We are a small robotics workshop and run user studies on touch. We need a hand-held, air-driven haptic ball that changes shape and stiffness while a person holds it.

1. Shapes: at least a box, a ball and a flat shape. The everyday boxy shape may be up to 145 mm across opposite sides and 105 mm high, the ball up to 140 mm across opposite sides, the flat shape up to 75 mm high. Supply lines don't count.
2. Air: our control unit has three outlets, each simply on or off, with its own pressure sensor. It supplies 0 to 0.5 bar and relieves at 0.6 bar. It takes a keyed three-way push-in plug, ways 6 mm apart, for tube of 3 mm outside and 2 mm bore. We want as many shapes and feels as three outlets allow.
3. Touch: a light squeeze of about 5 N must make it give, and must show at the unit's sensors.
4. Speed: one change of shape and back should take about a second. It should also buzz on command.
5. Abuse: a hard press of 100 N on one side must not break it.
6. Mass: under 200 g without supply lines.
7. Safety: no wire, battery or circuit in the user's hands, and no screw or fitting standing proud where the palm rests.
8. Surroundings: indoors, dry, at room temperature.
9. Repair: outer pieces that take the knocks must come off with hand tools.
10. Volume and cost: ten a year. Cost matters moderately; this is a middle-priced research tool. We can't pay for moulding tools, and one technician builds each ball by hand.

---

**What three on-off outlets can do**

Three outlets give 2³ = 8 pressure states. To make these different shapes, the body needs three groups of joints that can oppose each other. Two loads matter: a 5 N squeeze that the air should feel, and a 100 N press that the structure must survive. The ball's own weight is small. Half of 170 g, shared by four sides, is 0.21 N; at a 37 mm lever that asks 0.008 N m of a hinge.

**Four chains between two hubs**

A single elastic balloon would be simple, but it has one natural shape and only gets bigger. I choose two square hubs joined by folding chains of rigid links. Four chains, 90 degrees apart, give the box its four sides. Their crossed hinge directions keep the hubs parallel.

The folds of a chain must add up to 180 degrees. With three links and equal upper and lower halves, fixing the hub hinges fixes everything else. Four links and five hinges leave two free angles, enough to choose box, ball and flat separately. Each chain therefore has two hub hinges, two knuckles and a waist.

The hinges stand 37 mm apart, and 16 mm from each hub's centre. The everyday shape, folded 8, 70, 24, 70 and 8 degrees, is 130 mm across and 93 mm high. A 43 mm pitch would reach 145 mm across but also about 106 mm high, over the limit. At 36 degrees on every hinge the body is a ball 122 mm high and 123 mm across.

**Fabric hinges, clamped**

Twenty pin joints would put hard ends near the palm and need twenty aligned bores. A strip of TPU-coated nylon, 0.3 mm thick, bends in the 4.5 mm gap between two links instead. Gluing it to one-piece links would leave the whole pull on a bond to plastic. I split each link into an outer plate and an inner block, with the fabric clamped between them by two screws.

Each hinge has its own strip, and neighbouring strips lap at the link's screws. At a hub, the front and rear tails lie on the block and the left and right tails cross over them, so every hub screw passes two plies.

**Air pouches that only push**

A heat-sealed pouch lies inside each hinge, between the sloped ends of two blocks. Filled, it rounds out and presses the hinge open. Return springs would take torque from every pouch. They aren't needed: opening one group folds the vented groups, because the sum stays at 180 degrees. Filling all three groups makes them oppose each other, and the ball stiffens.

I estimate 0.09 N m near the folded end at 0.5 bar, 0.045 at mid-range and 0.004 to 0.009 fully open, all still to be tested. At worst the last figure is half of what the ball's weight asks, so the hinges are soft at the open end of their travel and may not hold it up there; the pouches need more girth.

At 0.6 bar the largest curved skin in the everyday shape, a waist pouch of 6.2 mm radius, carries 0.06 × 6.2 = 0.37 N per mm of seam. Samples must show whether a hand-made seam holds that.

**Slopes, stops and corners**

Blocks slope 45 degrees toward another link. Folded to 100 degrees they leave 1.1 mm for the empty pouch. Toward a hub the slope is 20 degrees, against a hub block that tapers from 27 to 21 mm; at 60 degrees about 0.9 mm remains. There the corners of neighbouring chains would cross the diagonals, so the end blocks are mitred, with 1 mm between them.

Two limits follow. With a hub hinge 30 degrees back and the waist at 24, the knuckle would need 108 degrees, so the waist must fold first. And the hubs meet before the hub hinges and waists can all reach their ends.

**Getting air round the hinges**

- **Hub hinges:** four pouches form a ring at each hub. Two soft arches join the rings, the second giving air another way if one kinks. Their free sleeves are 146 and 137 mm long, against 124 mm between the ring necks in the tallest shape.
- **Knuckles:** flat channels on both sides of each chain bypass the waist.
- **Waists:** each pouch has its own tube.

Nine tubes of 3 × 2 mm leave the ball. Six bought Y-pieces gather eight of them into two lines; the ninth feeds the rear arch. All three lines end in the keyed plug.

**Making ten a year**

The 36 rigid pieces are PLA, filament-printed without moulds. Plates lie with their outer face on the bed. Blocks lie on their clamping face, so their slopes lean inward and the insert holes open upward. Hinge strips are laser-cut. Pouches and channels are folded over cores and heat-sealed.

Forty M2 × 10 slotted screws enter forty headed heat-set inserts. A screw drawn up to 0.04 N m clamps with about 100 N, or 15 MPa under its head. Threads engage 3.0 mm at the hubs and 3.6 mm in the links.

**The 100 N press**

Pressed in its middle, a link sees 100 × 37 / 4 = 925 N mm. A solid block alone, less its two 5 mm insert seats, would show about 4 MPa; PLA breaks near 50. The 20 percent infill raises the stress, but most of the bending is carried by the outer skins.

The fabric is more critical. I estimate 150 N in one hub strip. Across its two screw eyes 27 − 2 × 2.2 = 22.6 mm remain, so the fabric carries 6.6 N/mm. Clamping friction, at an assumed coefficient of 0.3 on two faces, holds at best 2 × 100 × 2 × 0.3 = 120 N, and less while the crossing strips pull too, or once the PLA creeps. The screws must take the rest in their eyes.

**Assembly and repair**

Each chain's strips and its three pouches are sealed together first, while the sealing tip can reach. Blocks slide in from the side, plates go on, and the screws are tightened. Side channels and the chains' supply tubes follow. Each hub block gets its ring of pouches, the chains are brought to both hubs, and the hub plates are screwed down. The ring pouches are sealed to their strips through the gaps between the plates. Elbows, arches, the rear arch's tube, the Y-pieces and the plug come last.

A cracked outer plate comes off with a screwdriver and a gentle peel, since fabric is taped to its inner face. A burst pouch is worse: it is sealed to its strip and stuck to two blocks, so the joint must be cut apart. Airtight seams made by hand bring that. The workshop has yet to say if it will do; otherwise the pouch edges must be clamped.

**Check against the brief**

1. Shapes: everyday size met, 130 × 93 mm of 145 × 105 mm. The ball is met in geometry at 123 mm across (limit 140) and 122 mm high. The flat shape is 65 mm high (limit 75) over its links with the hub hinges 18 degrees back. Where the air settles these angles, and how the slack arches then lie, is to be tested.
2. Air: interface met: a keyed plug, three ways 6 mm apart, 3 × 2 mm tube. Eight states are available, one of them limp; how distinct they feel is to be tested.
3. Touch: to be tested. In the ball shape, 5 N between the hubs needs a torque difference of 5 × 2 × 37 × cos 36° / 8 = 37 N mm between knuckles and hub hinges. That is most of a mid-range pouch's torque, so the ball will give a lot. Whether the sensors see it has to be worked out from the air volumes.
4. Speed and buzz: to be tested; a fold and return in a second calls for some 180 degrees a second.
5. 100 N press: to be tested, first at the hub strips' eyes.
6. Mass: sixteen links at 7 g, two hubs at 7 g and 24 g of fabric make 150 g. It may reach about 170 g. Met on estimate against 200 g; to be weighed.
7. Safety: met where the palm rests on the plates. There is nothing electrical on the ball, and screw heads sit 0.7 mm below the surface. Tubes stick out at two opposite corners, with hard Y-pieces close by. Whether the palm can leave these free is a question for the buyer; if not, they must move.
8. Surroundings: met; PLA, which softens near 60 °C, and coated nylon suit a dry room.
9. Repair: met for the outer plates, which are screwed on. Missed for the exposed arches and side channels, which are glued or sealed and need push-on ends.
10. Volume and tooling: met, with no moulding tools. Hand sealing is the main labour. Not costed: hours and bought pieces have to be priced.

One more weak spot: knuckles and waists have no hard stop at flat. Plate edges meet only about 48 degrees beyond it, so a push at the waist can bend a chain inward until those edges meet or its knuckles reach their stops. The plates need lips that meet at flat.

design.py (build123d, millimetres) builds the pieces and their assembly, and ends with product, the parts list, where each made piece names the folder of its shop programs. Its other words: bodies: what moves as one, the first standing still; joins: how the copies of a body hold; joints: a tree, each at 0 in the pose drawn; loops: pins that close a linkage; cables: drawn only; order: each copy with the way it comes from, and how far; show: about six seconds of the product at work; stands: false if it is held, hung or bolted down; slings: cloth or cord fast to two bodies; yearly: how many are made in a year; spec: the ratings, loads, sizes and flows of such a product; drives: what moves each axis.

FILE: design.py
"""A hand-held pneumatic haptic ball. Four chains of four printed links on fabric hinges join two hubs;
a fabric pouch inside each of the twenty hinges presses it open when it is filled."""

import math

from build123d import *


# ---- Skeleton
PITCH = 37  # hinge to hinge
HUB_REACH = 16  # a hub's centre to its hinges
FOLDS = (8, 70, 24, 70, 8)  # J1 (top) to J5 as drawn; 0 is flat, and they add up to 180
RANGES = ((-30, 60), (0, 100), (0, 100), (0, 100), (-30, 60))
CHAINS = {"front": -90, "right": 0, "rear": 90, "left": 180}
FABRIC_Z = 1  # a bending strip turns about a line this far inside it
HUB_SINK = 1.2  # the hubs hang this far inside the end links

# ---- Printed pieces
LINK_L, LINK_W, PLATE_T, CORNER_R, BED_CHAMFER = 32.5, 30, 4, 1, 0.3
GROOVE_W, GROOVE_FLOOR, GROOVE_DEPTH = 8.5, 5, 2
BLOCK_T, BLOCK_LAND = 8.4, 0.6
SLOPE, HUB_SLOPE = 45, 20  # a block's end toward another link, and toward a hub; fully folded they leave about 1 for the empty pouch
MITRE_GAP = 0.5  # an end block's corners keep this far from the ball's diagonals when all four chains are folded in
HUB_W, HUB_BLOCK_W, HUB_BLOCK_T = 27, 21, 9  # a hub block tapers from its plate's width to this one

# ---- Screws ISO 1207 M2 x 10 and headed heat-set inserts M2
# Drawn up to 0.04 N m a screw clamps with 100 N, 15 MPa under its head; it engages 3 or more, and its tip stays inside the insert.
SCREW_PITCH, SCREW_D, SCREW_L, THREAD_PITCH = 13, 2, 10, 0.4
HEAD_D, HEAD_H, SLOT_W, SLOT_DEPTH = 3.8, 1.3, 0.5, 0.6
HOLE_D, RECESS_D, RECESS_DEPTH, LEAD_IN = 2.4, 4.8, 2, 0.3
INSERT_D, INSERT_L, INSERT_HEAD_D, INSERT_HEAD_H = 3.2, 4, 4.8, 0.5  # drawn at its hole's size, without the knurl of 3.6 that melts in
SEAT_D, SEAT_DEPTH, INSERT_HOLE_DEPTH = 5, 0.6, 5.6

# ---- Hinge strips
PLY = 0.3  # TPU-coated nylon
STRIP_W, STRIP_LAP = LINK_W - 0.4, 5  # a strip runs this far past the screws of a link or a hub
EYE_W = 2.2  # a screw passes through a square eye, whose edges follow the weave
KNUCKLE_BEND, WAIST_BEND, HUB_BEND = 3.5, 10, 3  # inside radii at J2 and J4, at J3, and at the hubs
HUB_BEND_AT = 1  # from a plate's edge to the middle of that bend
HUB_STRIP_W = HUB_W

# ---- Pouches; places are measured inward from the hinge. A girth of 36 to 41 lets each press on its slopes until its hinge is fully open.
SEAM, POUCH_W, PAD_W = 1.5, 31, 28  # sealed margin; length along the hinge with and without it
KNUCKLE_NOSE, KNUCKLE_SHOULDER, KNUCKLE_ROLL, KNUCKLE_ROLL_R = 2.3, 7, 15.5, 1.9  # vented, its slack ends in a roll
KNUCKLE_NECK_AT, KNUCKLE_NECK_D = 3.6, 2
WAIST_NOSE, WAIST_BELLY, WAIST_NECK_AT, EAR_W = 2.7, 8.3, 8.5, 7
RING_NOSE_R, RING_POUCH_R, RING_POUCH_L = 3, 4.7, 32  # drawn filled and without creases
RING_NECK_DEPTH, RING_NECK_FROM, RING_NECK_END, RING_NECK_W = 7, 21, 25.5, 8
TAB_AT, TAB_FROM, TAB_ROOT_END, TAB_TO, TAB_H, TAB_HOLE_D, TAB_HOLE_AT = 14, 15.5, 21, 28, 9, 2, 25

# ---- Air channels
SIDE_W, SIDE_BORE_W, SIDE_BORE_H = 11, 4.4, 1.2  # all eight hang alike, without twist
SIDE_SHOULDER, SIDE_CREST, SIDE_STRAIGHT = 54.8, 56.3, 24  # radii from the ball's axis, and the flat in the middle
SIDE_FOLD_R, SIDE_BOW_R, FLAP_DIP, FLAP_TIP = 2, 100, 22, 2.6
ARCH_W, ARCH_SWING, ARCH_LEAD_R, ARCH_OVERRUN = 10, 22, 3, 4  # width; angle to the right chain; bend after each elbow; core past each end
ARCH_PORT_AT, ARCH_PORT_D = 0.25, 3.04  # the inlet, as a share of the rear arch's upper run
# An arch: the height and bend radius of its upper crest, its corners (out, up, bend radius), and its lower crest.
FRONT_ARCH = ((46.5, 3.5), ((31, 30.5, 35), (45, -1, 55), (43, -28, 7)), (-44, 3.5))
REAR_ARCH = ((44.5, 3.5), ((35, 27, 7), (26.5, -5, 60), (26.5, -41, 6)), (-44, 3))

# ---- Tubing
TUBE_D, TUBE_BORE, NECK_D = 3, 2, 3.1  # a neck leaves 0.1 for glue
STUB_L, STUB_IN = 7, 3  # the straight end of a supply tube, and its depth in a neck
ELBOW_R, ELBOW_TO_RING, ELBOW_IN_RING, ELBOW_TO_ARCH, ELBOW_IN_ARCH = 3.5, 1, 2.5, 1, 3  # from its corner to each neck, and its depth there
Y_LEG, Y_SPREAD, Y_BORE, Y_BARB_D, Y_BARB_L = 9, 35, 1.4, 2.4, 4
PLUG_L, PLUG_W, PLUG_H, PLUG_PITCH, PLUG_SOCKET, PLUG_KEY = 10, 19, 6, 6, 6, 1.5  # the control unit's plug

UP = (Align.CENTER, Align.CENTER, Align.MIN)
DOWN = (Align.CENTER, Align.CENTER, Align.MAX)
FLIP = Rot(180, 0, 0)
FAR = 200


def sin(degrees):
    return math.sin(math.radians(degrees))


def cos(degrees):
    return math.cos(math.radians(degrees))


def tan(degrees):
    return math.tan(math.radians(degrees))


LINK_HOLES = [(0, side * SCREW_PITCH / 2) for side in (-1, 1)]
HUB_HOLES = [(x * SCREW_PITCH / 2, y * SCREW_PITCH / 2) for x in (-1, 1) for y in (-1, 1)]
PLATE_Z, BLOCK_Z = FABRIC_Z + PLY, FABRIC_Z - PLY  # two hinge strips lap in each link
HUB_PLATE_Z = PLATE_Z - HUB_SINK
HUB_BLOCK_Z = HUB_PLATE_Z - 2 * PLY  # and two at each screw of a hub
HALF_GAP = (PITCH - LINK_L) / 2
HALF_HEIGHT = PITCH * (sin(FOLDS[0]) + sin(FOLDS[0] + FOLDS[1]))
CENTRE_Z = HALF_HEIGHT + (PLATE_Z + PLATE_T) * cos(FOLDS[0]) - HALF_GAP * sin(FOLDS[0])


# ---- Places. The ball's centre is the origin of a chain's places; they are those of the chain on +x.
def hinge(k):
    """Hinge k (0 is J1): y along its axis, x along the link before it."""
    place = Pos(HUB_REACH, 0, HALF_HEIGHT)
    for fold in FOLDS[:k]:
        place = place * Rot(0, fold, 0) * Pos(PITCH, 0, 0)
    return place


def link(k):
    """The middle of link k (0 is the top one): x down the chain, z outward."""
    return hinge(k) * Rot(0, FOLDS[k], 0) * Pos(PITCH / 2, 0, 0)


def wedge(k):
    """The middle of the wedge between two blocks: x inward from hinge k, z down the chain."""
    return hinge(k) * Rot(0, FOLDS[k] / 2 + 90, 0)


def flank(turn, slope):
    """A block's sloped end, for a link turned so far from a wedge's middle plane; its normal points into the block."""
    return Plane(Rot(0, turn, 0) * Pos(BLOCK_LAND - BLOCK_Z, 0, HALF_GAP) * Rot(0, -slope, 0))


# The wedge at a hub lies between the hub block's side and the end block's slope: its half angle, and its apex with x pointing inward.
_side = math.degrees(math.atan2((HUB_W - HUB_BLOCK_W) / 2, HUB_BLOCK_T - BLOCK_LAND))
_slope, _edge = HUB_SLOPE - FOLDS[0], (Rot(0, FOLDS[0], 0) * Pos(HALF_GAP, 0, BLOCK_Z - BLOCK_LAND)).position
_apex_z = (HUB_REACH + _edge.X - HUB_W / 2 + _edge.Z * tan(_slope) + (HUB_BLOCK_Z - BLOCK_LAND) * tan(_side)) / (tan(_slope) + tan(_side))
HUB_WEDGE_HALF = (_side + _slope) / 2
HUB_WEDGE = Pos(HUB_REACH + _edge.X - (_apex_z - _edge.Z) * tan(_slope), 0, _apex_z) * Rot(0, 90 + (_side - _slope) / 2, 0)
RING_Z = HALF_HEIGHT - RING_NECK_DEPTH


# ---- Printed pieces
def plate(length, width, holes, grooved):
    with BuildPart() as part:
        with BuildSketch():
            RectangleRounded(length, width, CORNER_R)
        extrude(amount=PLATE_T)
        chamfer(part.faces().sort_by(Axis.Z)[-1].edges(), BED_CHAMFER)
        if grooved:  # runs from hinge to hinge between the screws
            with BuildSketch(Plane.YZ):
                Polygon((-GROOVE_W / 2, 0), (GROOVE_W / 2, 0), (GROOVE_FLOOR / 2, GROOVE_DEPTH), (-GROOVE_FLOOR / 2, GROOVE_DEPTH), align=None)
            extrude(amount=length, both=True, mode=Mode.SUBTRACT)
        with Locations(*[(x, y, PLATE_T) for x, y in holes]):
            CounterBoreHole(HOLE_D / 2, RECESS_D / 2, RECESS_DEPTH)
            Cone(RECESS_D / 2, RECESS_D / 2 + LEAD_IN, LEAD_IN, align=DOWN, mode=Mode.SUBTRACT)
    return part.part


def make_link_plate():
    return plate(LINK_L, LINK_W, LINK_HOLES, grooved=True)


def make_hub_plate():
    return plate(HUB_W, HUB_W, HUB_HOLES, grooved=False)


def insert_seat(thickness):
    """A screw's way through a block, with a lead-in at the clamping face and the insert's hole and seat in the inner one."""
    with BuildPart() as seat:
        Cylinder(HOLE_D / 2, thickness, align=DOWN)
        Cone(HOLE_D / 2, HOLE_D / 2 + LEAD_IN, LEAD_IN, align=DOWN)
        with Locations((0, 0, -thickness)):
            Cylinder(INSERT_D / 2, INSERT_HOLE_DEPTH, align=UP)
            Cylinder(SEAT_D / 2, SEAT_DEPTH, align=UP)
    return seat.part


def block(upper_slope, lower_slope):
    """The clamping face is z = 0. The pouches press on the sloped ends, which also stop the fold."""
    upper, lower = ((BLOCK_T - BLOCK_LAND) * tan(slope) for slope in (upper_slope, lower_slope))
    seat = insert_seat(BLOCK_T)
    with BuildPart() as part:
        with BuildSketch(Plane.XY.offset(-BLOCK_LAND)) as land:
            RectangleRounded(LINK_L, LINK_W, CORNER_R)
        with BuildSketch(Plane.XY.offset(-BLOCK_T)):
            with Locations(((upper - lower) / 2, 0)):
                RectangleRounded(LINK_L - upper - lower, LINK_W, CORNER_R)
        loft(ruled=True)
        extrude(land.sketch, amount=BLOCK_LAND)
        chamfer(part.faces().sort_by(Axis.Z)[-1].edges(), BED_CHAMFER)
        with Locations(*LINK_HOLES):
            add(seat, mode=Mode.SUBTRACT)
    return part.part


def make_end_block():
    plain = block(HUB_SLOPE, SLOPE)
    from_hub = (Pos(HUB_REACH, 0, 0) * Rot(0, RANGES[0][1], 0) * Pos(PITCH / 2, 0, BLOCK_Z)).inverse()
    with BuildPart() as part:
        add(plain)
        for side in (-1, 1):
            split(bisect_by=Plane(from_hub * Rot(0, 0, 45 * side) * Pos(MITRE_GAP, 0, 0) * Rot(0, 90, 0)), keep=Keep.TOP)
    return part.part


def make_middle_block():
    return block(SLOPE, SLOPE)


def make_hub_block():
    seat = insert_seat(HUB_BLOCK_T)
    with BuildPart() as part:
        with BuildSketch(Plane.XY.offset(-BLOCK_LAND)) as land:
            RectangleRounded(HUB_W, HUB_W, CORNER_R)
        with BuildSketch(Plane.XY.offset(-HUB_BLOCK_T)):
            RectangleRounded(HUB_BLOCK_W, HUB_BLOCK_W, CORNER_R)
        loft(ruled=True)
        extrude(land.sketch, amount=BLOCK_LAND)
        chamfer(part.faces().sort_by(Axis.Z)[-1].edges(), BED_CHAMFER)
        with Locations(*HUB_HOLES):
            add(seat, mode=Mode.SUBTRACT)
    return part.part


# ---- Fabric. A course is a ribbon's middle line in the XZ plane: its corners, and the bend radius at each inner one.
def line_of(course):
    corners, radii = course
    with BuildLine(Plane.XZ) as line:
        FilletPolyline(*corners, radius=radii)
    return line.wire()


def along(course, section):
    """A section swept along a course: its x lies across the ribbon, and its y points to the left of the way."""
    line = line_of(course)
    with BuildPart() as ribbon:
        with BuildSketch(Plane(line @ 0, x_dir=(0, 1, 0), z_dir=line % 0)):
            add(section)
        sweep(path=line)
    return ribbon.part


def flat_section(width, thickness):
    with BuildSketch() as section:
        Rectangle(width, thickness)
    return section.sketch


def spot(place, x, z):
    point = (place * Pos(x, 0, z)).position
    return (point.X, point.Z)


# A chain's strip is cut one hinge at a time, and the lengths lap between plate and block
def link_hinge_course(fold, layer, bend):
    """Past the screws of two links, with the hinge's axis as origin."""
    reach = PITCH / 2 + STRIP_LAP
    return [(-reach, layer), (layer * tan(fold / 2), layer), spot(Rot(0, fold, 0), reach, layer)], [bend + PLY / 2]


KNUCKLE_COURSE = link_hinge_course(FOLDS[1], FABRIC_Z - PLY / 2, KNUCKLE_BEND)
WAIST_COURSE = link_hinge_course(FOLDS[2], FABRIC_Z + PLY / 2, WAIST_BEND)
# A hub strip's tail lies on the two hub screws at its side. The front and rear tails lie on the hub block, and the outer ones cross over them
TAIL_END = SCREW_PITCH / 2 - STRIP_LAP  # from the hub's centre
_x0, _z0 = HUB_W / 2 + HUB_BEND_AT - HUB_REACH, HUB_BLOCK_Z + PLY / 2
_x1, _z1 = spot(Rot(0, FOLDS[0], 0), HALF_GAP - HUB_BEND_AT, FABRIC_Z + PLY / 2)
HUB_RAMP = math.degrees(math.atan2(_z1 - _z0, _x1 - _x0))  # between a hub and its end link


def hub_hinge_course(lift):
    """From a tail that lies so far above the hub block, up the ramp and past the end link's screws."""
    return [(TAIL_END - HUB_REACH, _z0 + lift), (_x0 + lift / tan(HUB_RAMP), _z0 + lift), (_x1, _z1),
            spot(Rot(0, FOLDS[0], 0), PITCH / 2 + STRIP_LAP, FABRIC_Z + PLY / 2)], [HUB_BEND + PLY / 2] * 2


HUB_COURSE, OUTER_HUB_COURSE = hub_hinge_course(0), hub_hinge_course(PLY)


def hinge_strip(course, width, before, fold):
    """Two eyes lie so far before the hinge, and two in the middle of the link after it."""
    strip = along(course, flat_section(width, PLY))
    with BuildPart() as part:
        add(strip)
        with Locations(Pos(-before, 0, 0), Rot(0, fold, 0) * Pos(PITCH / 2, 0, 0)):
            with Locations(*LINK_HOLES):
                Box(EYE_W, EYE_W, PLATE_T, mode=Mode.SUBTRACT)
    return part.part


def make_knuckle_hinge():
    return hinge_strip(KNUCKLE_COURSE, STRIP_W, PITCH / 2, FOLDS[1])


def make_waist_hinge():
    return hinge_strip(WAIST_COURSE, STRIP_W, PITCH / 2, FOLDS[2])


def make_hub_hinge():
    return hinge_strip(HUB_COURSE, HUB_STRIP_W, HUB_REACH - SCREW_PITCH / 2, FOLDS[0])


def make_hub_hinge_outer():
    return hinge_strip(OUTER_HUB_COURSE, HUB_STRIP_W, HUB_REACH - SCREW_PITCH / 2, FOLDS[0])


# The margin at a pouch's nose is turned under and sealed flat to the hinge strip; it is drawn ending on the strip
# A room is the air inside; grown by a ply, it is the outside.
def capsule(radius, straight):
    """A rod with round ends along y."""
    with BuildPart() as rod:
        with BuildSketch(Plane.YZ):
            SlotCenterToCenter(straight, 2 * radius)
            split(bisect_by=Plane.XZ, keep=Keep.TOP)
        revolve(axis=Axis.Y)
    return rod.part


def bag(outside, margins, inside, low, high):
    """Skin and sealed margins round a room; necks are cut open where they leave the box from low to high."""
    with BuildPart() as part:
        add([*outside, *margins])
        add(inside, mode=Mode.SUBTRACT)
        with Locations(low):
            Box(*(b - a for a, b in zip(low, high)), align=Align.MIN, mode=Mode.INTERSECT)
    return part.part


def strip_face(course, fold):
    """Where the inner face of a hinge strip crosses its wedge's middle plane."""
    layer, radius = course[0][0][1], course[1][0]
    return (radius - layer) / cos(fold / 2) - radius + PLY / 2


KNUCKLE_EDGE, WAIST_EDGE = strip_face(KNUCKLE_COURSE, FOLDS[1]), strip_face(WAIST_COURSE, FOLDS[2])


def pad(rounds, length, inset):
    """A cushion along y with rounded ends. Its section is the hull of circles (x, radius) on the x axis."""
    leans = [math.degrees(math.asin((r1 - r0) / (x1 - x0))) for (x0, r0), (x1, r1) in zip(rounds, rounds[1:])]
    sweeps = list(zip(rounds, [180 - leans[0], *leans], [*leans, -180 - leans[-1]]))
    sweeps += [(circle, -180 - b, -180 - a) for circle, a, b in reversed(sweeps[1:-1])]
    with BuildPart() as cushion:
        with BuildSketch(Plane.XZ):
            with BuildLine():
                arcs = [ThreePointArc(*[(x - (radius - inset) * sin(lean), (radius - inset) * cos(lean)) for lean in (a, (a + b) / 2, b)])
                        for (x, radius), a, b in sweeps]
                for arc, after in zip(arcs, arcs[1:] + arcs[:1]):
                    Line(arc @ 1, after @ 0)
            make_face()
        extrude(amount=length / 2 - inset, both=True)
        fillet([edge for face in cushion.faces().filter_by(Axis.Y) for edge in face.edges()], min(radius for _, radius in rounds) - PLY - inset)
    return cushion.part


def between_slopes(x, fold):
    """The circle at x that touches both slopes of a wedge."""
    slope = flank(fold / 2, SLOPE)
    return x, (slope.origin - Vector(x, 0, 0)).dot(slope.z_dir)


KNUCKLE_ROUNDS = [between_slopes(KNUCKLE_NOSE, FOLDS[1]), between_slopes(KNUCKLE_SHOULDER, FOLDS[1]), (KNUCKLE_ROLL, KNUCKLE_ROLL_R)]
WAIST_ROUNDS = [between_slopes(WAIST_NOSE, FOLDS[2]), between_slopes(WAIST_BELLY, FOLDS[2])]
RING_ROUNDS = [(radius / sin(HUB_WEDGE_HALF), radius) for radius in (RING_NOSE_R, RING_POUCH_R)]


def knuckle_room(grow):
    """Between the blocks at J2 or J4, with a neck at each end."""
    cushion = pad(KNUCKLE_ROUNDS, PAD_W, PLY - grow)
    with BuildPart() as room:
        add(cushion)
        with Locations((KNUCKLE_NECK_AT, 0)):
            Cylinder(KNUCKLE_NECK_D / 2 + grow, POUCH_W + 2 * SEAM, rotation=(90, 0, 0))
    return room.part


def knuckle_margin(edge, inset, thickness):
    with BuildPart() as margin:
        with Locations((edge, 0)):
            Box(KNUCKLE_ROLL - inset - edge, POUCH_W - 2 * inset, thickness, align=(Align.MIN, Align.CENTER, Align.CENTER))
    return margin.part


def make_knuckle_pouch():
    return bag([knuckle_room(PLY)], [knuckle_margin(KNUCKLE_EDGE, 0, 2 * PLY)], [knuckle_room(0)], (-FAR, -POUCH_W / 2, -FAR), (FAR, POUCH_W / 2, FAR))


def waist_room(grow):
    """Between the blocks at J3, with a long neck for its tube at +y, which passes behind a side channel."""
    cushion = pad(WAIST_ROUNDS, PAD_W, PLY - grow)
    with BuildPart() as room:
        add(cushion)
        with BuildSketch(Plane((WAIST_NECK_AT, 0, 0), z_dir=(0, 1, 0))):
            Circle(NECK_D / 2 + grow)
        extrude(amount=TAB_TO + SEAM)
    return room.part


def waist_margin(edge, inset, thickness, tab_end):
    """With an ear along the neck, and at one end the tab by which the pouch is pinned for sealing, turned square to the seam."""
    with BuildPart() as margin:
        with BuildSketch():
            with Locations((edge, 0)):
                Rectangle(TAB_AT - edge, POUCH_W - 2 * inset, align=(Align.MIN, Align.CENTER))
            with Locations((WAIST_NECK_AT, 0)):
                Rectangle(EAR_W - 2 * inset, TAB_TO - inset, align=(Align.CENTER, Align.MIN))
            with Locations((TAB_AT, tab_end * (TAB_ROOT_END - inset) / 2)):
                Rectangle(EAR_W - inset, TAB_ROOT_END - inset, align=(Align.MAX, Align.CENTER))
        extrude(amount=thickness / 2, both=True)
        with BuildSketch(Plane.YZ.offset(TAB_AT)):
            with Locations((tab_end * (TAB_FROM + TAB_TO) / 2, 0)):
                Rectangle(TAB_TO - TAB_FROM - 2 * inset, TAB_H - 2 * inset)
            with Locations((tab_end * TAB_HOLE_AT, 0)):
                Circle(TAB_HOLE_D / 2 + inset, mode=Mode.SUBTRACT)
        extrude(amount=thickness / 2, both=True)
    return margin.part


TAB_ENDS = {"far": -1, "near": 1}  # from the neck


def waist_pouch(tab_end):
    return bag([waist_room(PLY)], [waist_margin(WAIST_EDGE, 0, 2 * PLY, tab_end)], [waist_room(0)], (-FAR, -FAR, -FAR), (FAR, TAB_TO, FAR))


def make_waist_pouch_far():
    return waist_pouch(TAB_ENDS["far"])


def make_waist_pouch_near():
    return waist_pouch(TAB_ENDS["near"])


# A hub's ring is four pouches, open to each other at its corners, which lie on x and y. One pouch is the quarter between them.
RING_NECKS = {"plain": (), "right": (0,), "left": (90,), "double": (0, 90)}  # the corners that lead to an arch
RING_NOSE, RING_BELLY = (spot(HUB_WEDGE, x, 0) for x, _ in RING_ROUNDS)
RING_EDGE = _z0 + (RING_NOSE[0] - PLY - HUB_REACH - _x0) * tan(HUB_RAMP) - PLY / 2 / cos(HUB_RAMP)  # the margin reaches the hinge strip


def ring_room(grow, necks):
    cushion = pad(RING_ROUNDS, RING_POUCH_L, PLY - grow)
    with BuildPart() as room:
        with Locations(Rot(0, 0, 45) * HUB_WEDGE):
            add(cushion)
        for angle in necks:
            with BuildSketch(Plane(Rot(0, 0, angle) * Pos(RING_NECK_FROM, 0, -RING_NECK_DEPTH) * Rot(0, 90, 0))):
                Circle(NECK_D / 2 + grow)
            extrude(amount=RING_NECK_END + SEAM - RING_NECK_FROM)
    return room.part


def ring_margins(edge, inset, thickness, necks):
    with BuildPart() as margins:
        with Locations(Rot(0, 0, 45) * Pos(RING_NOSE[0], 0, RING_NOSE[1])):
            Box(thickness, HUB_BLOCK_W - 2 * inset, edge - RING_NOSE[1], align=UP)
        for angle in necks:
            with Locations(Rot(0, 0, angle) * Pos(RING_NECK_FROM, 0, -RING_NECK_DEPTH)):
                Box(RING_NECK_END - RING_NECK_FROM - inset, RING_NECK_W - 2 * inset, thickness, align=(Align.MIN, Align.CENTER, Align.CENTER))
    return margins.solids()


def ring_pouch(necks):
    return bag([ring_room(PLY, necks)], ring_margins(RING_EDGE, 0, 2 * PLY, necks), [ring_room(0, necks)], (0, 0, -FAR), (RING_NECK_END, RING_NECK_END, FAR))


def make_hub_pouch_plain():
    return ring_pouch(RING_NECKS["plain"])


def make_hub_pouch_right():
    return ring_pouch(RING_NECKS["right"])


def make_hub_pouch_left():
    return ring_pouch(RING_NECKS["left"])


def make_hub_pouch_double():
    return ring_pouch(RING_NECKS["double"])


# ---- Channels: flat sleeves with a sealed margin along both edges. Their courses run from top to bottom.
def bore_section(bore_w, bore_h, grow):
    with BuildSketch() as section:
        if bore_w == bore_h:
            Circle(bore_w / 2 + grow)
        else:
            Ellipse(bore_w / 2 + grow, bore_h / 2 + grow)
    return section.sketch


def necks_of(necks, grow):
    """Round ways across a ribbon. Each is (place, diameter, y of its closed end, way along y)."""
    return [place * Pos(0, start + toward * ARCH_W / 2, 0) * capsule(diameter / 2 + grow, ARCH_W) for place, diameter, start, toward in necks]


# A side channel leads from the J2 pouch past J3 to the J4 pouch. Its flaps turn about the pouches' necks.
_neck = spot(wedge(1), KNUCKLE_NECK_AT, 0)
_upper = [(_neck[0] - FLAP_TIP * cos(FLAP_DIP), _neck[1] - FLAP_TIP * sin(FLAP_DIP)),
          (SIDE_SHOULDER, _neck[1] + (SIDE_SHOULDER - _neck[0]) * tan(FLAP_DIP)), (SIDE_CREST, SIDE_STRAIGHT / 2)]
SIDE_COURSE = (_upper + [(x, -z) for x, z in reversed(_upper)], [SIDE_FOLD_R, SIDE_BOW_R, SIDE_BOW_R, SIDE_FOLD_R])
SIDE_BORE_COURSE = ([_neck, *SIDE_COURSE[0][1:-1], (_neck[0], -_neck[1])], SIDE_COURSE[1])
SIDE_NECKS = [(Pos(_neck[0], 0, end * _neck[1]), KNUCKLE_NECK_D, SIDE_BORE_W / 2, -1) for end in (1, -1)]
SIDE_PORT = (Pos(SIDE_CREST, 0, 0) * Rot(0, 90, 0), NECK_D, 0, 1)


def side_room(grow, necks):
    return [along(SIDE_BORE_COURSE, bore_section(SIDE_BORE_W, SIDE_BORE_H, grow)), *necks_of(necks, grow)]


def side_channel(necks):
    return bag(side_room(PLY, necks), [along(SIDE_COURSE, flat_section(SIDE_W, 2 * PLY))], side_room(0, necks), (0, -SIDE_W / 2, -FAR), (FAR, SIDE_W / 2, FAR))


def make_side_channel():
    return side_channel(SIDE_NECKS)


def make_fed_side_channel():
    return side_channel([*SIDE_NECKS, SIDE_PORT])


# An arch joins the two rings beside the right chain, and is long enough to stay slack in the tallest shape. Its ends are cut square at x = 0.
# A short tube, bent in the ring's plane, joins each end to a ring's neck
def arch_course(sizes):
    (top, top_r), corners, (bottom, bottom_r) = sizes
    lead = ELBOW_IN_ARCH + ARCH_LEAD_R
    return ([(-ARCH_OVERRUN, RING_Z), (lead, RING_Z), (lead, top), *[c[:2] for c in corners], (lead, bottom), (lead, -RING_Z), (-ARCH_OVERRUN, -RING_Z)],
            [ARCH_LEAD_R, top_r, *[c[2] for c in corners], bottom_r, ARCH_LEAD_R])


FRONT_COURSE, REAR_COURSE = arch_course(FRONT_ARCH), arch_course(REAR_ARCH)
_from, _to = (Vector(x, 0, z) for x, z in REAR_COURSE[0][2:4])
ARCH_PORT = (Plane(_from + (_to - _from) * ARCH_PORT_AT, x_dir=_to - _from, z_dir=(_to - _from).cross(Vector(0, 1, 0))).location, ARCH_PORT_D, 0, 1)


def arch_room(grow, course, necks):
    return [along(course, bore_section(NECK_D, NECK_D, grow)), *necks_of(necks, grow)]


def arch(course, necks):
    return bag(arch_room(PLY, course, necks), [along(course, flat_section(ARCH_W, 2 * PLY))], arch_room(0, course, necks), (0, -ARCH_W / 2, -FAR), (FAR, ARCH_W / 2, FAR))


def make_front_arch():
    return arch(FRONT_COURSE, [])


def make_rear_arch():
    return arch(REAR_COURSE, [ARCH_PORT])


# ---- Bought pieces
def make_screw():
    with BuildPart() as part:
        Cylinder(HEAD_D / 2, HEAD_H, align=UP)
        fillet(part.edges().sort_by(Axis.Z)[-1], LEAD_IN)
        Cylinder(SCREW_D / 2, SCREW_L, align=DOWN)
        chamfer(part.edges().sort_by(Axis.Z)[0], THREAD_PITCH / 2)
        with Locations((0, 0, HEAD_H)):
            Box(2 * HEAD_D, SLOT_W, SLOT_DEPTH, align=DOWN, mode=Mode.SUBTRACT)
    return part.part


def make_insert():
    """The head bears on z = 0, and the body points to +z."""
    with BuildPart() as part:
        Cylinder(INSERT_HEAD_D / 2, INSERT_HEAD_H, align=DOWN)
        Cylinder(INSERT_D / 2, INSERT_L, align=UP)
        chamfer(part.edges().sort_by(Axis.Z)[-1], THREAD_PITCH / 2)
        Cylinder(SCREW_D / 2, 3 * INSERT_L, mode=Mode.SUBTRACT)
    return part.part


def tube_section():
    with BuildSketch() as section:
        Circle(TUBE_D / 2)
        Circle(TUBE_BORE / 2, mode=Mode.SUBTRACT)
    return section.sketch


def make_tube_end():
    with BuildPart() as part:
        extrude(tube_section(), amount=STUB_L)
    return part.part


ELBOW_TURN = 45 - ARCH_SWING


def make_elbow_tube():
    leg = ELBOW_TO_ARCH + ELBOW_IN_ARCH
    return along(([(-ELBOW_TO_RING - ELBOW_IN_RING, 0), (0, 0), (leg * cos(ELBOW_TURN), leg * sin(ELBOW_TURN))], [ELBOW_R]), tube_section())


Y_ANGLES = (0, 180 - Y_SPREAD, 180 + Y_SPREAD)


def make_y_piece():
    legs = [Plane(Rot(0, 0, angle) * Rot(0, 90, 0)) for angle in Y_ANGLES]
    with BuildPart() as part:
        Sphere(TUBE_D / 2 + PLY)
        with Locations(*legs):
            Cylinder(TUBE_D / 2, Y_LEG - Y_BARB_L, align=UP)
            with Locations((0, 0, Y_LEG - Y_BARB_L)):
                Cone(Y_BARB_D / 2, TUBE_BORE / 2, Y_BARB_L, align=UP)
        Sphere(Y_BORE / 2 + PLY, mode=Mode.SUBTRACT)
        with Locations(*legs):
            Cylinder(Y_BORE / 2, Y_LEG, align=UP, mode=Mode.SUBTRACT)
    return part.part


PLUG_WAYS = [(0, (n - 1) * PLUG_PITCH, PLUG_H / 2) for n in range(3)]


def make_plug():
    """The tubes enter at x = 0; a rib beside the middle way keys it."""
    with BuildPart() as part:
        Box(PLUG_L, PLUG_W, PLUG_H, align=(Align.MAX, Align.CENTER, Align.MIN))
        fillet(part.edges().filter_by(Axis.X), CORNER_R)
        with Locations((-PLUG_L, PLUG_PITCH / 2, PLUG_H)):
            Box(PLUG_SOCKET, PLUG_KEY, PLUG_KEY, align=(Align.MIN, Align.CENTER, Align.MIN))
        with Locations(*[Plane(mouth, z_dir=(1, 0, 0)) for mouth in PLUG_WAYS]):
            CounterBoreHole(TUBE_BORE / 2, NECK_D / 2, PLUG_SOCKET)
    return part.part


# ---- Where the copies stand, and on which body
BALL = Pos(0, 0, CENTRE_Z)
HUBS = {"top": BALL * Pos(0, 0, HALF_HEIGHT), "bottom": BALL * FLIP * Pos(0, 0, HALF_HEIGHT)}
FED_SIDE = {"front": -1, "right": 1, "rear": -1, "left": 1}  # the tubes come at the left and the right corner
WAIST_POUCHES = {"front": "far", "right": "far", "rear": "near", "left": "near"}
HUB_POUCHES = {"front": ("left", "right"), "right": ("double", "double"), "rear": ("right", "left"), "left": ("plain", "plain")}  # top, bottom
OUTER_TAILS = ("right", "left")
OUT, IN, RADIAL, ACROSS = (0, 0, 1), (0, 0, -1), (1, 0, 0), (0, 1, 0)

places, bodies = {}, {"bottom": [], "top": []}
joins, slings, joints, loops, drives, cables, flows = [], [], [], [], [], [], []


def put(piece, place, body):
    """Notes a copy, and gives its name."""
    places.setdefault(piece, []).append(place)
    name = f"{piece}-{len(places[piece])}"
    bodies.setdefault(body, []).append(name)
    return name


def point(place, *at):
    return list((place * Pos(*at)).position)


def way(place, *toward):
    return list((place * Pos(*toward)).position - place.position)


def step(names, place, toward, travel):
    return {"put": names if isinstance(names, list) else [names], "from": way(place, *toward), "travel": travel}


def chain(name):
    return BALL * Rot(0, 0, CHAINS[name])


def turned(side):
    return Location() if side > 0 else FLIP


def fasten(place, plate_z, block_name, inner_z, body):
    """A screw from outside, and its insert melted into the block from inside; the slot stands where the screw came tight."""
    slot = Rot(0, 0, 50 * len(places.get("Screw", [])))
    screw, insert = put("Screw", place * Pos(0, 0, plate_z + PLATE_T - RECESS_DEPTH) * slot, body), put("Insert", place * Pos(0, 0, inner_z + SEAT_DEPTH), body)
    joins.append([insert, block_name, "press"])  # melted in with a hot tip and held by its knurl and head, not by interference
    return screw, insert


hub_plates = {hub: put("Hub plate", frame * Pos(0, 0, HUB_PLATE_Z), hub) for hub, frame in HUBS.items()}
hub_blocks = {hub: put("Hub block", frame * Pos(0, 0, HUB_BLOCK_Z), hub) for hub, frame in HUBS.items()}
hub_screws, hub_inserts, rings = ({hub: [] for hub in HUBS} for _ in range(3))
chain_steps, side_ports, waist_ports = {}, {}, {}

# A pouch only opens its hinge. The folds of a chain add up to 180, so it folds the vented hinges, and opposed pouches together make the ball stiff.
# Its torque is pressure times the room gained by the turn: at 0.5 bar 0.09 N m or more near the folded end, 0.045 at mid-range, and 0.004 to 0.009
# at the open end. The ball's weight asks 0.008 at most. One pair of ratings, those of mid-range, stands for that curve
WORKING_BAR, RELIEF_BAR, PEAK_TORQUE, RATED_TORQUE, FOLD_SPEED = 0.5, 0.6, 0.06, 0.04, 180

# No hinge of a closed chain moves alone: a circuit works its hinges on all four chains at once, and the vented ones follow.
# A hub's hinge goes fully back only while the waist folds further, or the knuckle would pass its stop; listed as a move made first
WAIST_FIRST = 30

for name in CHAINS:
    base = chain(name)
    row = ["top", *[f"{name} link {k + 1}" for k in range(4)], "bottom"]
    first_plate = row[1] if name == "front" else f"{name} link 1 plate"
    if name != "front":
        loops += [{"between": [row[1], first_plate], "at": point(base * link(0), *hole, PLATE_Z + z), "axis": way(base * link(0), *OUT)}
                  for hole, z in zip(LINK_HOLES, (LEAD_IN, PLATE_T - RECESS_DEPTH - LEAD_IN))]

    hub_strip, tail_faces = ("Hub hinge outer", hub_plates) if name in OUTER_TAILS else ("Hub hinge", hub_blocks)

    # Strips and pouches are sealed together while the sealing tip can reach them; the blocks slide in afterwards.
    strips = [put(hub_strip, base * hinge(0), first_plate), put("Knuckle hinge", base * hinge(1), row[1]), put("Waist hinge", base * hinge(2), row[2]),
              put("Knuckle hinge", base * hinge(3), row[4]), put(hub_strip, base * FLIP * hinge(0), row[4])]
    fed = FED_SIDE[name]
    waist = base * wedge(2) * turned(fed)
    pouches = {1: put("Knuckle pouch", base * wedge(1), row[2]), 2: put(f"Waist pouch {WAIST_POUCHES[name]}", waist, row[3]), 3: put("Knuckle pouch", base * wedge(3), row[3])}
    steps = [{"put": [strips[2]]}, *[step(strips[k], base, ACROSS, 35) for k in (1, 3, 0, 4)], *[step(pouch, base * wedge(k), RADIAL, 14) for k, pouch in pouches.items()]]

    blocks, plates = [hub_blocks["top"]], [tail_faces["top"]]
    for k, outside in enumerate([first_plate, *row[2:5]]):
        frame = base * link(k)
        blocks.append(put("End block" if k in (0, 3) else "Middle block", frame * Rot(0, 0, 180 * (k == 3)) * Pos(0, 0, BLOCK_Z), row[k + 1]))
        plates.append(put("Link plate", frame * Pos(0, 0, PLATE_Z), outside))
        screws, inserts = zip(*[fasten(frame * Pos(*hole), PLATE_Z, blocks[-1], BLOCK_Z - BLOCK_T, row[k + 1]) for hole in LINK_HOLES])
        steps += [{"group": row[k + 1], "steps": [{"put": [blocks[-1]]}, step(list(inserts), frame, IN, 6)]}, step(f"@{row[k + 1]}", base, ACROSS, 45),
                  step(plates[-1], frame, OUT, 10), step(list(screws), frame, OUT, 15)]
    blocks.append(hub_blocks["bottom"])
    plates.append(tail_faces["bottom"])

    for (hub, end, k), kind in zip((("top", 1, 0), ("bottom", -1, 4)), HUB_POUCHES[name]):
        frame = base * turned(end) * Pos(0, 0, HALF_HEIGHT)
        screw, insert = fasten(frame * Pos(*HUB_HOLES[-1]) * Rot(0, 0, CHAINS[name]), HUB_PLATE_Z, hub_blocks[hub], HUB_BLOCK_Z - HUB_BLOCK_T, hub)
        pouches[k] = put(f"Hub pouch {kind}", frame * Rot(0, 0, -45), hub)
        hub_screws[hub].append(screw)
        hub_inserts[hub].append(insert)
        rings[hub].append(pouches[k])

    for side in (-1, 1):
        place = base * turned(side) * Pos(0, (POUCH_W + SIDE_W) / 2, 0)
        channel = put("Fed side channel" if side == fed else "Side channel", place, row[2])
        joins += [[channel, pouches[k], "weld"] for k in (1, 3)]  # a lapped heat seal round each neck, drawn edge to edge
        slings.append([channel, row[2], row[3]])  # it hangs from the two knuckle pouches and folds with these links, but stops nothing
        steps.append(step(channel, base, (0, side, 0), 15))
        if side == fed:
            side_ports[name] = place * Pos(SIDE_CREST, SIDE_W / 2 - STUB_IN, 0) * Rot(-90, 0, 0)
            waist_ports[name] = waist * Pos(WAIST_NECK_AT, TAB_TO - STUB_IN, 0) * Rot(-90, 0, 0)
            for port, host, body in ((side_ports[name], channel, row[2]), (waist_ports[name], pouches[2], row[3])):
                end = put("Tube end", port, body)
                joins.append([end, host, "glue"])
                steps.append(step(end, port, OUT, 10))
    chain_steps[name] = steps

    for k in range(4, -1, -1):
        axis, joint = base * hinge(k), f"{name} J{k + 1}"
        on, moves, sense = ("top", first_plate, 1) if k == 0 and name != "front" else (row[k + 1], row[k], -1)
        joints.append({"name": joint, "type": "hinge", "on": on, "moves": moves, "at": point(axis, 0, 0, 0), "axis": way(axis, 0, sense, 0),
                       "range": [limit - FOLDS[k] for limit in RANGES[k]], "flexes": strips[k], "lifted": k == 4,
                       **({"after": {f"{name} J3": WAIST_FIRST}} if k in (0, 4) else {})})
        drives.append({"joint": joint, "by": [pouches[k], strips[k]], "rated": RATED_TORQUE, "peak": PEAK_TORQUE, "speed": FOLD_SPEED})
        # What holds a strip is the screws' clamp between plate and block; the glue is transfer tape, which only places it until then
        joins += [[strips[k], piece, "glue"] for piece in (blocks if k in (1, 3) else plates)[k:k + 2]]
        # A pouch is sealed to its strip, a hub's through the gap between the plates. A line of adhesive holds its nose to each slope;
        # the rest stays free, or it could not round out
        joins += [[pouches[k], strips[k], "weld"], *[[pouches[k], piece, "glue"] for piece in blocks[k:k + 2]]]
        slings.append([pouches[k], row[k], row[k + 1]])  # fast to both links, it folds with them, but it pushes rather than pulls
    flows += [{"of": "air", "bar": WORKING_BAR, "in": point(ports[name], 0, 0, STUB_L - 1), "out": point(base * wedge(k), KNUCKLE_SHOULDER, 0, 0)}
              for k, ports in ((1, side_ports), (2, waist_ports), (3, side_ports))]

# A ring's quarters lap at their corners and are heat-sealed there; they are drawn edge to edge
for ring in rings.values():
    joins += [[pouch, after, "weld"] for pouch, after in zip(ring, ring[1:] + ring[:1])]

arch_steps = []
for piece, side, neighbour in (("Front arch", -1, 0), ("Rear arch", 1, 2)):
    corner = BALL * Rot(0, 0, 45 * side) * Pos(RING_NECK_END + ELBOW_TO_RING, 0, 0)
    place = corner * Rot(0, 0, -side * ELBOW_TURN) * Pos(ELBOW_TO_ARCH, 0, 0)
    sleeve = put(piece, place, "top")
    slings.append([sleeve, "bottom", "top"])  # it hangs between the two rings and carries no load
    for hub, end in (("top", 1), ("bottom", -1)):
        elbow = put("Elbow tube", corner * Pos(0, 0, end * RING_Z) * Rot(90 * side, 0, 0), hub)
        joins += [[elbow, host, "glue"] for host in (rings[hub][neighbour], rings[hub][1], sleeve)]
        arch_steps.append(step(elbow, corner, RADIAL, 8))
    arch_steps.append({"put": [sleeve], "in_place": "threaded"})  # bent by hand, and slipped over one elbow after the other
ARCH_INLET = place * ARCH_PORT[0] * Pos(0, ARCH_W / 2 - STUB_IN, 0) * Rot(-90, 0, 0)
arch_end = put("Tube end", ARCH_INLET, "top")
joins.append([arch_end, sleeve, "glue"])
flows += [{"of": "air", "bar": WORKING_BAR, "in": point(ARCH_INLET, 0, 0, STUB_L - 1), "out": point(frame, -RING_BELLY[0], 0, RING_BELLY[1])} for frame in HUBS.values()]


# ---- Supply tubes, bent to three diameters at the tightest. A tube and the straight end that is glued into its neck are one length; they are drawn as two
def tube(start, through, end):
    """start and end: the points (body, place, direction) in or on a fitting; through: the free points between them."""
    spots = [start[-1][1], *through, end[0][1]]
    middle = [["bottom", list(p), list((Vector(*b) - Vector(*a)).normalized())] for a, p, b in zip(spots, spots[1:], spots[2:])]
    cables.append({"d": TUBE_D, "finish": "clear", "through": [*start, *middle, *end]})


def on_barb(place, leg, flow):
    """flow is 1 where the tube leaves the Y-piece, and -1 where it arrives."""
    end = place * Rot(0, 0, Y_ANGLES[leg])
    return [["bottom", point(end, x, 0, 0), way(end, flow, 0, 0)] for x in (Y_LEG - Y_BARB_L, Y_LEG)[::flow]]


def at_neck(port, body):
    return [[body, point(port, 0, 0, STUB_L), way(port, *OUT)]]


def in_plug(n):
    return [["bottom", point(PLUG * Pos(-depth, 0, 0), *PLUG_WAYS[n]), way(PLUG, -1, 0, 0)] for depth in (0, PLUG_SOCKET)]


# The left corner has a Y-piece for two chains, the right corner is its mirror image, and a third Y-piece joins them behind the ball
# A circuit: the corner's Y-piece (place, heading, dip), the points on the tubes from the left and from the front chain,
# the third Y-piece, and the points on the tubes that lead to it from the left and from the right corner.
ON_TABLE, REARWARD = 2, 150
PLUG = Pos(-106, 64, 0) * Rot(0, 0, REARWARD - 180)
HARNESS = (
    (waist_ports, "link 3", ((-60, -28, 9), 136, 26), [(-49, -45, 40), (-51, -48, 24)], [(-45, -46, 39), (-44, -33, 21)],
     (-70, 32, ON_TABLE), [(-70, -11, ON_TABLE), (-63, 10, ON_TABLE)], [(5, 70, ON_TABLE), (-30, 45, 3)]),
    (side_ports, "link 2", ((-97, -37, 34), 111, 7), [(-68, -51, 44)], [(-67, -70, 46)],
     (-84, 46, 9), [(-88, 0, 30), (-78, 20, 16)], [(-2, 90, 28), (-44, 60, 11)]))
CORNERS = ((1, ("left", "front")), (-1, ("rear", "right")))
MIRROR_LINE = 135
ARCH_TUBE = [(39, 63, 82), (34, 98, 58), (0, 104, 19), (-57, 76, 3), (-84, 64, ON_TABLE)]


def at_corner(hand, x, y, z):
    return (x, y, z) if hand > 0 else (-y, -x, z)


y_pieces = []
for n, (ports, carrier, (y_at, heading, dip), *feeds, main_at, left_way, right_way) in enumerate(HARNESS):
    main = Pos(*main_at) * Rot(0, 0, REARWARD)
    y_pieces.append(put("Y-piece", main, "bottom"))
    for main_leg, ((hand, names), onward) in enumerate(zip(CORNERS, (left_way, right_way)), 1):
        place = Pos(*at_corner(hand, *y_at)) * Rot(0, 0, MIRROR_LINE + hand * (heading - MIRROR_LINE)) * Rot(0, dip, 0)
        y_pieces.append(put("Y-piece", place, "bottom"))
        for leg, name, spots in zip((1, 2)[::hand if ports is waist_ports else -hand], names, feeds):
            tube(at_neck(ports[name], f"{name} {carrier}"), [at_corner(hand, *p) for p in spots], on_barb(place, leg, -1))
        tube(on_barb(place, 0, 1), onward, on_barb(main, main_leg, -1))
    tube(on_barb(main, 0, 1), [], in_plug(n))
tube(at_neck(ARCH_INLET, "top"), ARCH_TUBE, in_plug(2))

order = [{"put": [hub_plates["bottom"]]},
         *[{"group": f"{name} chain", "steps": steps} for name, steps in chain_steps.items()],
         *[{"group": f"{hub} hub", "steps": [{"put": [hub_blocks[hub]]}, step(hub_inserts[hub], frame, IN, 6),
                                            *[step(pouch, chain(name), RADIAL, 15) for name, pouch in zip(CHAINS, rings[hub])]]} for hub, frame in HUBS.items()],
         step("@right chain", chain("right"), RADIAL, 40), *[step(f"@{hub} hub", chain("left"), RADIAL, 50) for hub in ("bottom", "top")],
         *[step(f"@{name} chain", chain(name), RADIAL, 40) for name in ("front", "rear", "left")],
         step(hub_plates["top"], BALL, OUT, 15), *[step(hub_screws[hub], frame, OUT, 20) for hub, frame in HUBS.items()],
         *arch_steps, step(arch_end, ARCH_INLET, OUT, 10), step([*y_pieces, put("Plug", PLUG, "bottom")], BALL, OUT, 10)]


def shape(at_hubs, at_waist, seconds):
    at_knuckles = 90 - at_hubs - at_waist / 2
    folds = (at_hubs, at_knuckles, at_waist, at_knuckles, at_hubs)
    return {"move": {f"{name} J{k + 1}": folds[k] - FOLDS[k] for name in CHAINS for k in range(5)}, "seconds": seconds}


def copies(piece, part):
    return [place * part for place in places[piece]]

if __name__ == "__main__":
    assembly = Compound(children=[
        *copies("Hub plate", make_hub_plate()),  # Hub plate
        *copies("Hub block", make_hub_block()),  # Hub block
        *copies("Link plate", make_link_plate()),  # Link plate
        *copies("End block", make_end_block()),  # End block
        *copies("Middle block", make_middle_block()),  # Middle block
        *copies("Hub hinge", make_hub_hinge()),  # Hub hinge
        *copies("Hub hinge outer", make_hub_hinge_outer()),  # Hub hinge outer
        *copies("Knuckle hinge", make_knuckle_hinge()),  # Knuckle hinge
        *copies("Waist hinge", make_waist_hinge()),  # Waist hinge
        *copies("Hub pouch plain", make_hub_pouch_plain()),  # Hub pouch plain
        *copies("Hub pouch left", make_hub_pouch_left()),  # Hub pouch left
        *copies("Hub pouch right", make_hub_pouch_right()),  # Hub pouch right
        *copies("Hub pouch double", make_hub_pouch_double()),  # Hub pouch double
        *copies("Knuckle pouch", make_knuckle_pouch()),  # Knuckle pouch
        *copies("Waist pouch far", make_waist_pouch_far()),  # Waist pouch far
        *copies("Waist pouch near", make_waist_pouch_near()),  # Waist pouch near
        *copies("Side channel", make_side_channel()),  # Side channel
        *copies("Fed side channel", make_fed_side_channel()),  # Fed side channel
        *copies("Front arch", make_front_arch()),  # Front arch
        *copies("Rear arch", make_rear_arch()),  # Rear arch
        *copies("Screw", make_screw()),  # Screw
        *copies("Insert", make_insert()),  # Insert
        *copies("Tube end", make_tube_end()),  # Tube end
        *copies("Elbow tube", make_elbow_tube()),  # Elbow tube
        *copies("Y-piece", make_y_piece()),  # Y-piece
        *copies("Plug", make_plug()),  # Plug
    ])

PRINTED = ("Hub plate", "Hub block", "Link plate", "End block", "Middle block")
BOUGHT = {
    "Screw": {"bought": "slotted cheese head screw ISO 1207 M2x10, with a thread-locking patch", "material": "stainless steel", "finish": "stainless steel",
              "threads": [{"male": True, "d": SCREW_D, "pitch": THREAD_PITCH, "from": [0, 0, 0], "to": [0, 0, -SCREW_L]}]},
    "Insert": {"bought": "headed knurled heat-set insert M2x4", "material": "stainless steel", "finish": "stainless steel",
               "threads": [{"male": False, "d": SCREW_D, "pitch": THREAD_PITCH, "from": [0, 0, -INSERT_HEAD_H], "to": [0, 0, INSERT_L]}]},
    "Tube end": {"bought": "polyurethane air tube 3 x 2, end of a supply tube", "material": "TPU", "finish": "clear"},
    "Elbow tube": {"bought": "polyurethane air tube 3 x 2, red, 7.5 long, heat-set to its bend over a spring", "material": "TPU", "finish": "#f5382a plastic"},
    "Y-piece": {"bought": "barbed Y connector for tube of 2 mm bore", "material": "PP", "finish": "clear"},
    "Plug": {"bought": "keyed three-way push-in plug for tube 3 x 2", "material": "PP", "finish": "white plastic"},
}


def made(piece):
    folder = piece.lower().replace(" ", "_")
    if piece in PRINTED:
        return {"folder": folder, "material": "PLA", "finish": "#222224 plastic"}
    return {"folder": folder, "material": "fabric", "finish": "#f5382a fabric", "flexible": True}


product = {
    "name": "Soft modular haptic robot",
    "yearly": 10,
    "pieces": {piece: BOUGHT.get(piece) or made(piece) for piece in places},
    "bodies": bodies,
    "joins": joins,
    "joints": joints,
    "loops": loops,
    "drives": drives,
    "slings": slings,
    # There is no wire on the ball. Pump, valves, pressure sensors, board and stop switch are in a control unit of their own, which is left out.
    # Through the plug it feeds three circuits at 0 to 0.5 bar, each by one tube of 3 x 2, with a fill valve, a vent valve and a sensor.
    # A relief valve opens at 0.6 bar, and the stop switch vents all three
    #   J1 and J5: a tube to the rear arch, which leads to both rings of hub pouches; the front arch joins the rings again.
    #   J2 and J4: three Y-pieces, a tube to each chain's fed side channel, and through both side channels to the knuckle pouches.
    #   J3: three Y-pieces and a tube to each waist pouch.
    "cables": cables,
    "order": order,
    "show": [shape(0, 2, 0.8), shape(36, 36, 1.3), shape(38, 64, 0.8), shape(-18, 80, 1.3), *[shape(-18 + 3 * (n % 2), 80, 0.1) for n in range(1, 7)], shape(FOLDS[0], FOLDS[2], 1.2)],
    "stands": False,  # it is held in the hand; it has no tool point and no payload, and its load is the user's grip
    # The loads: one pouch of each kind at the relief pressure, and a hand's hard press on one link.
    "spec": {"grams": 150, "flows": flows,
             "loads": [*[{"in": drive["by"][0], "bar": RELIEF_BAR} for drive in drives[:3]], {"on": "Link plate-2", "newtons": 100, "way": way(chain("front") * link(1), *IN)}]},
}
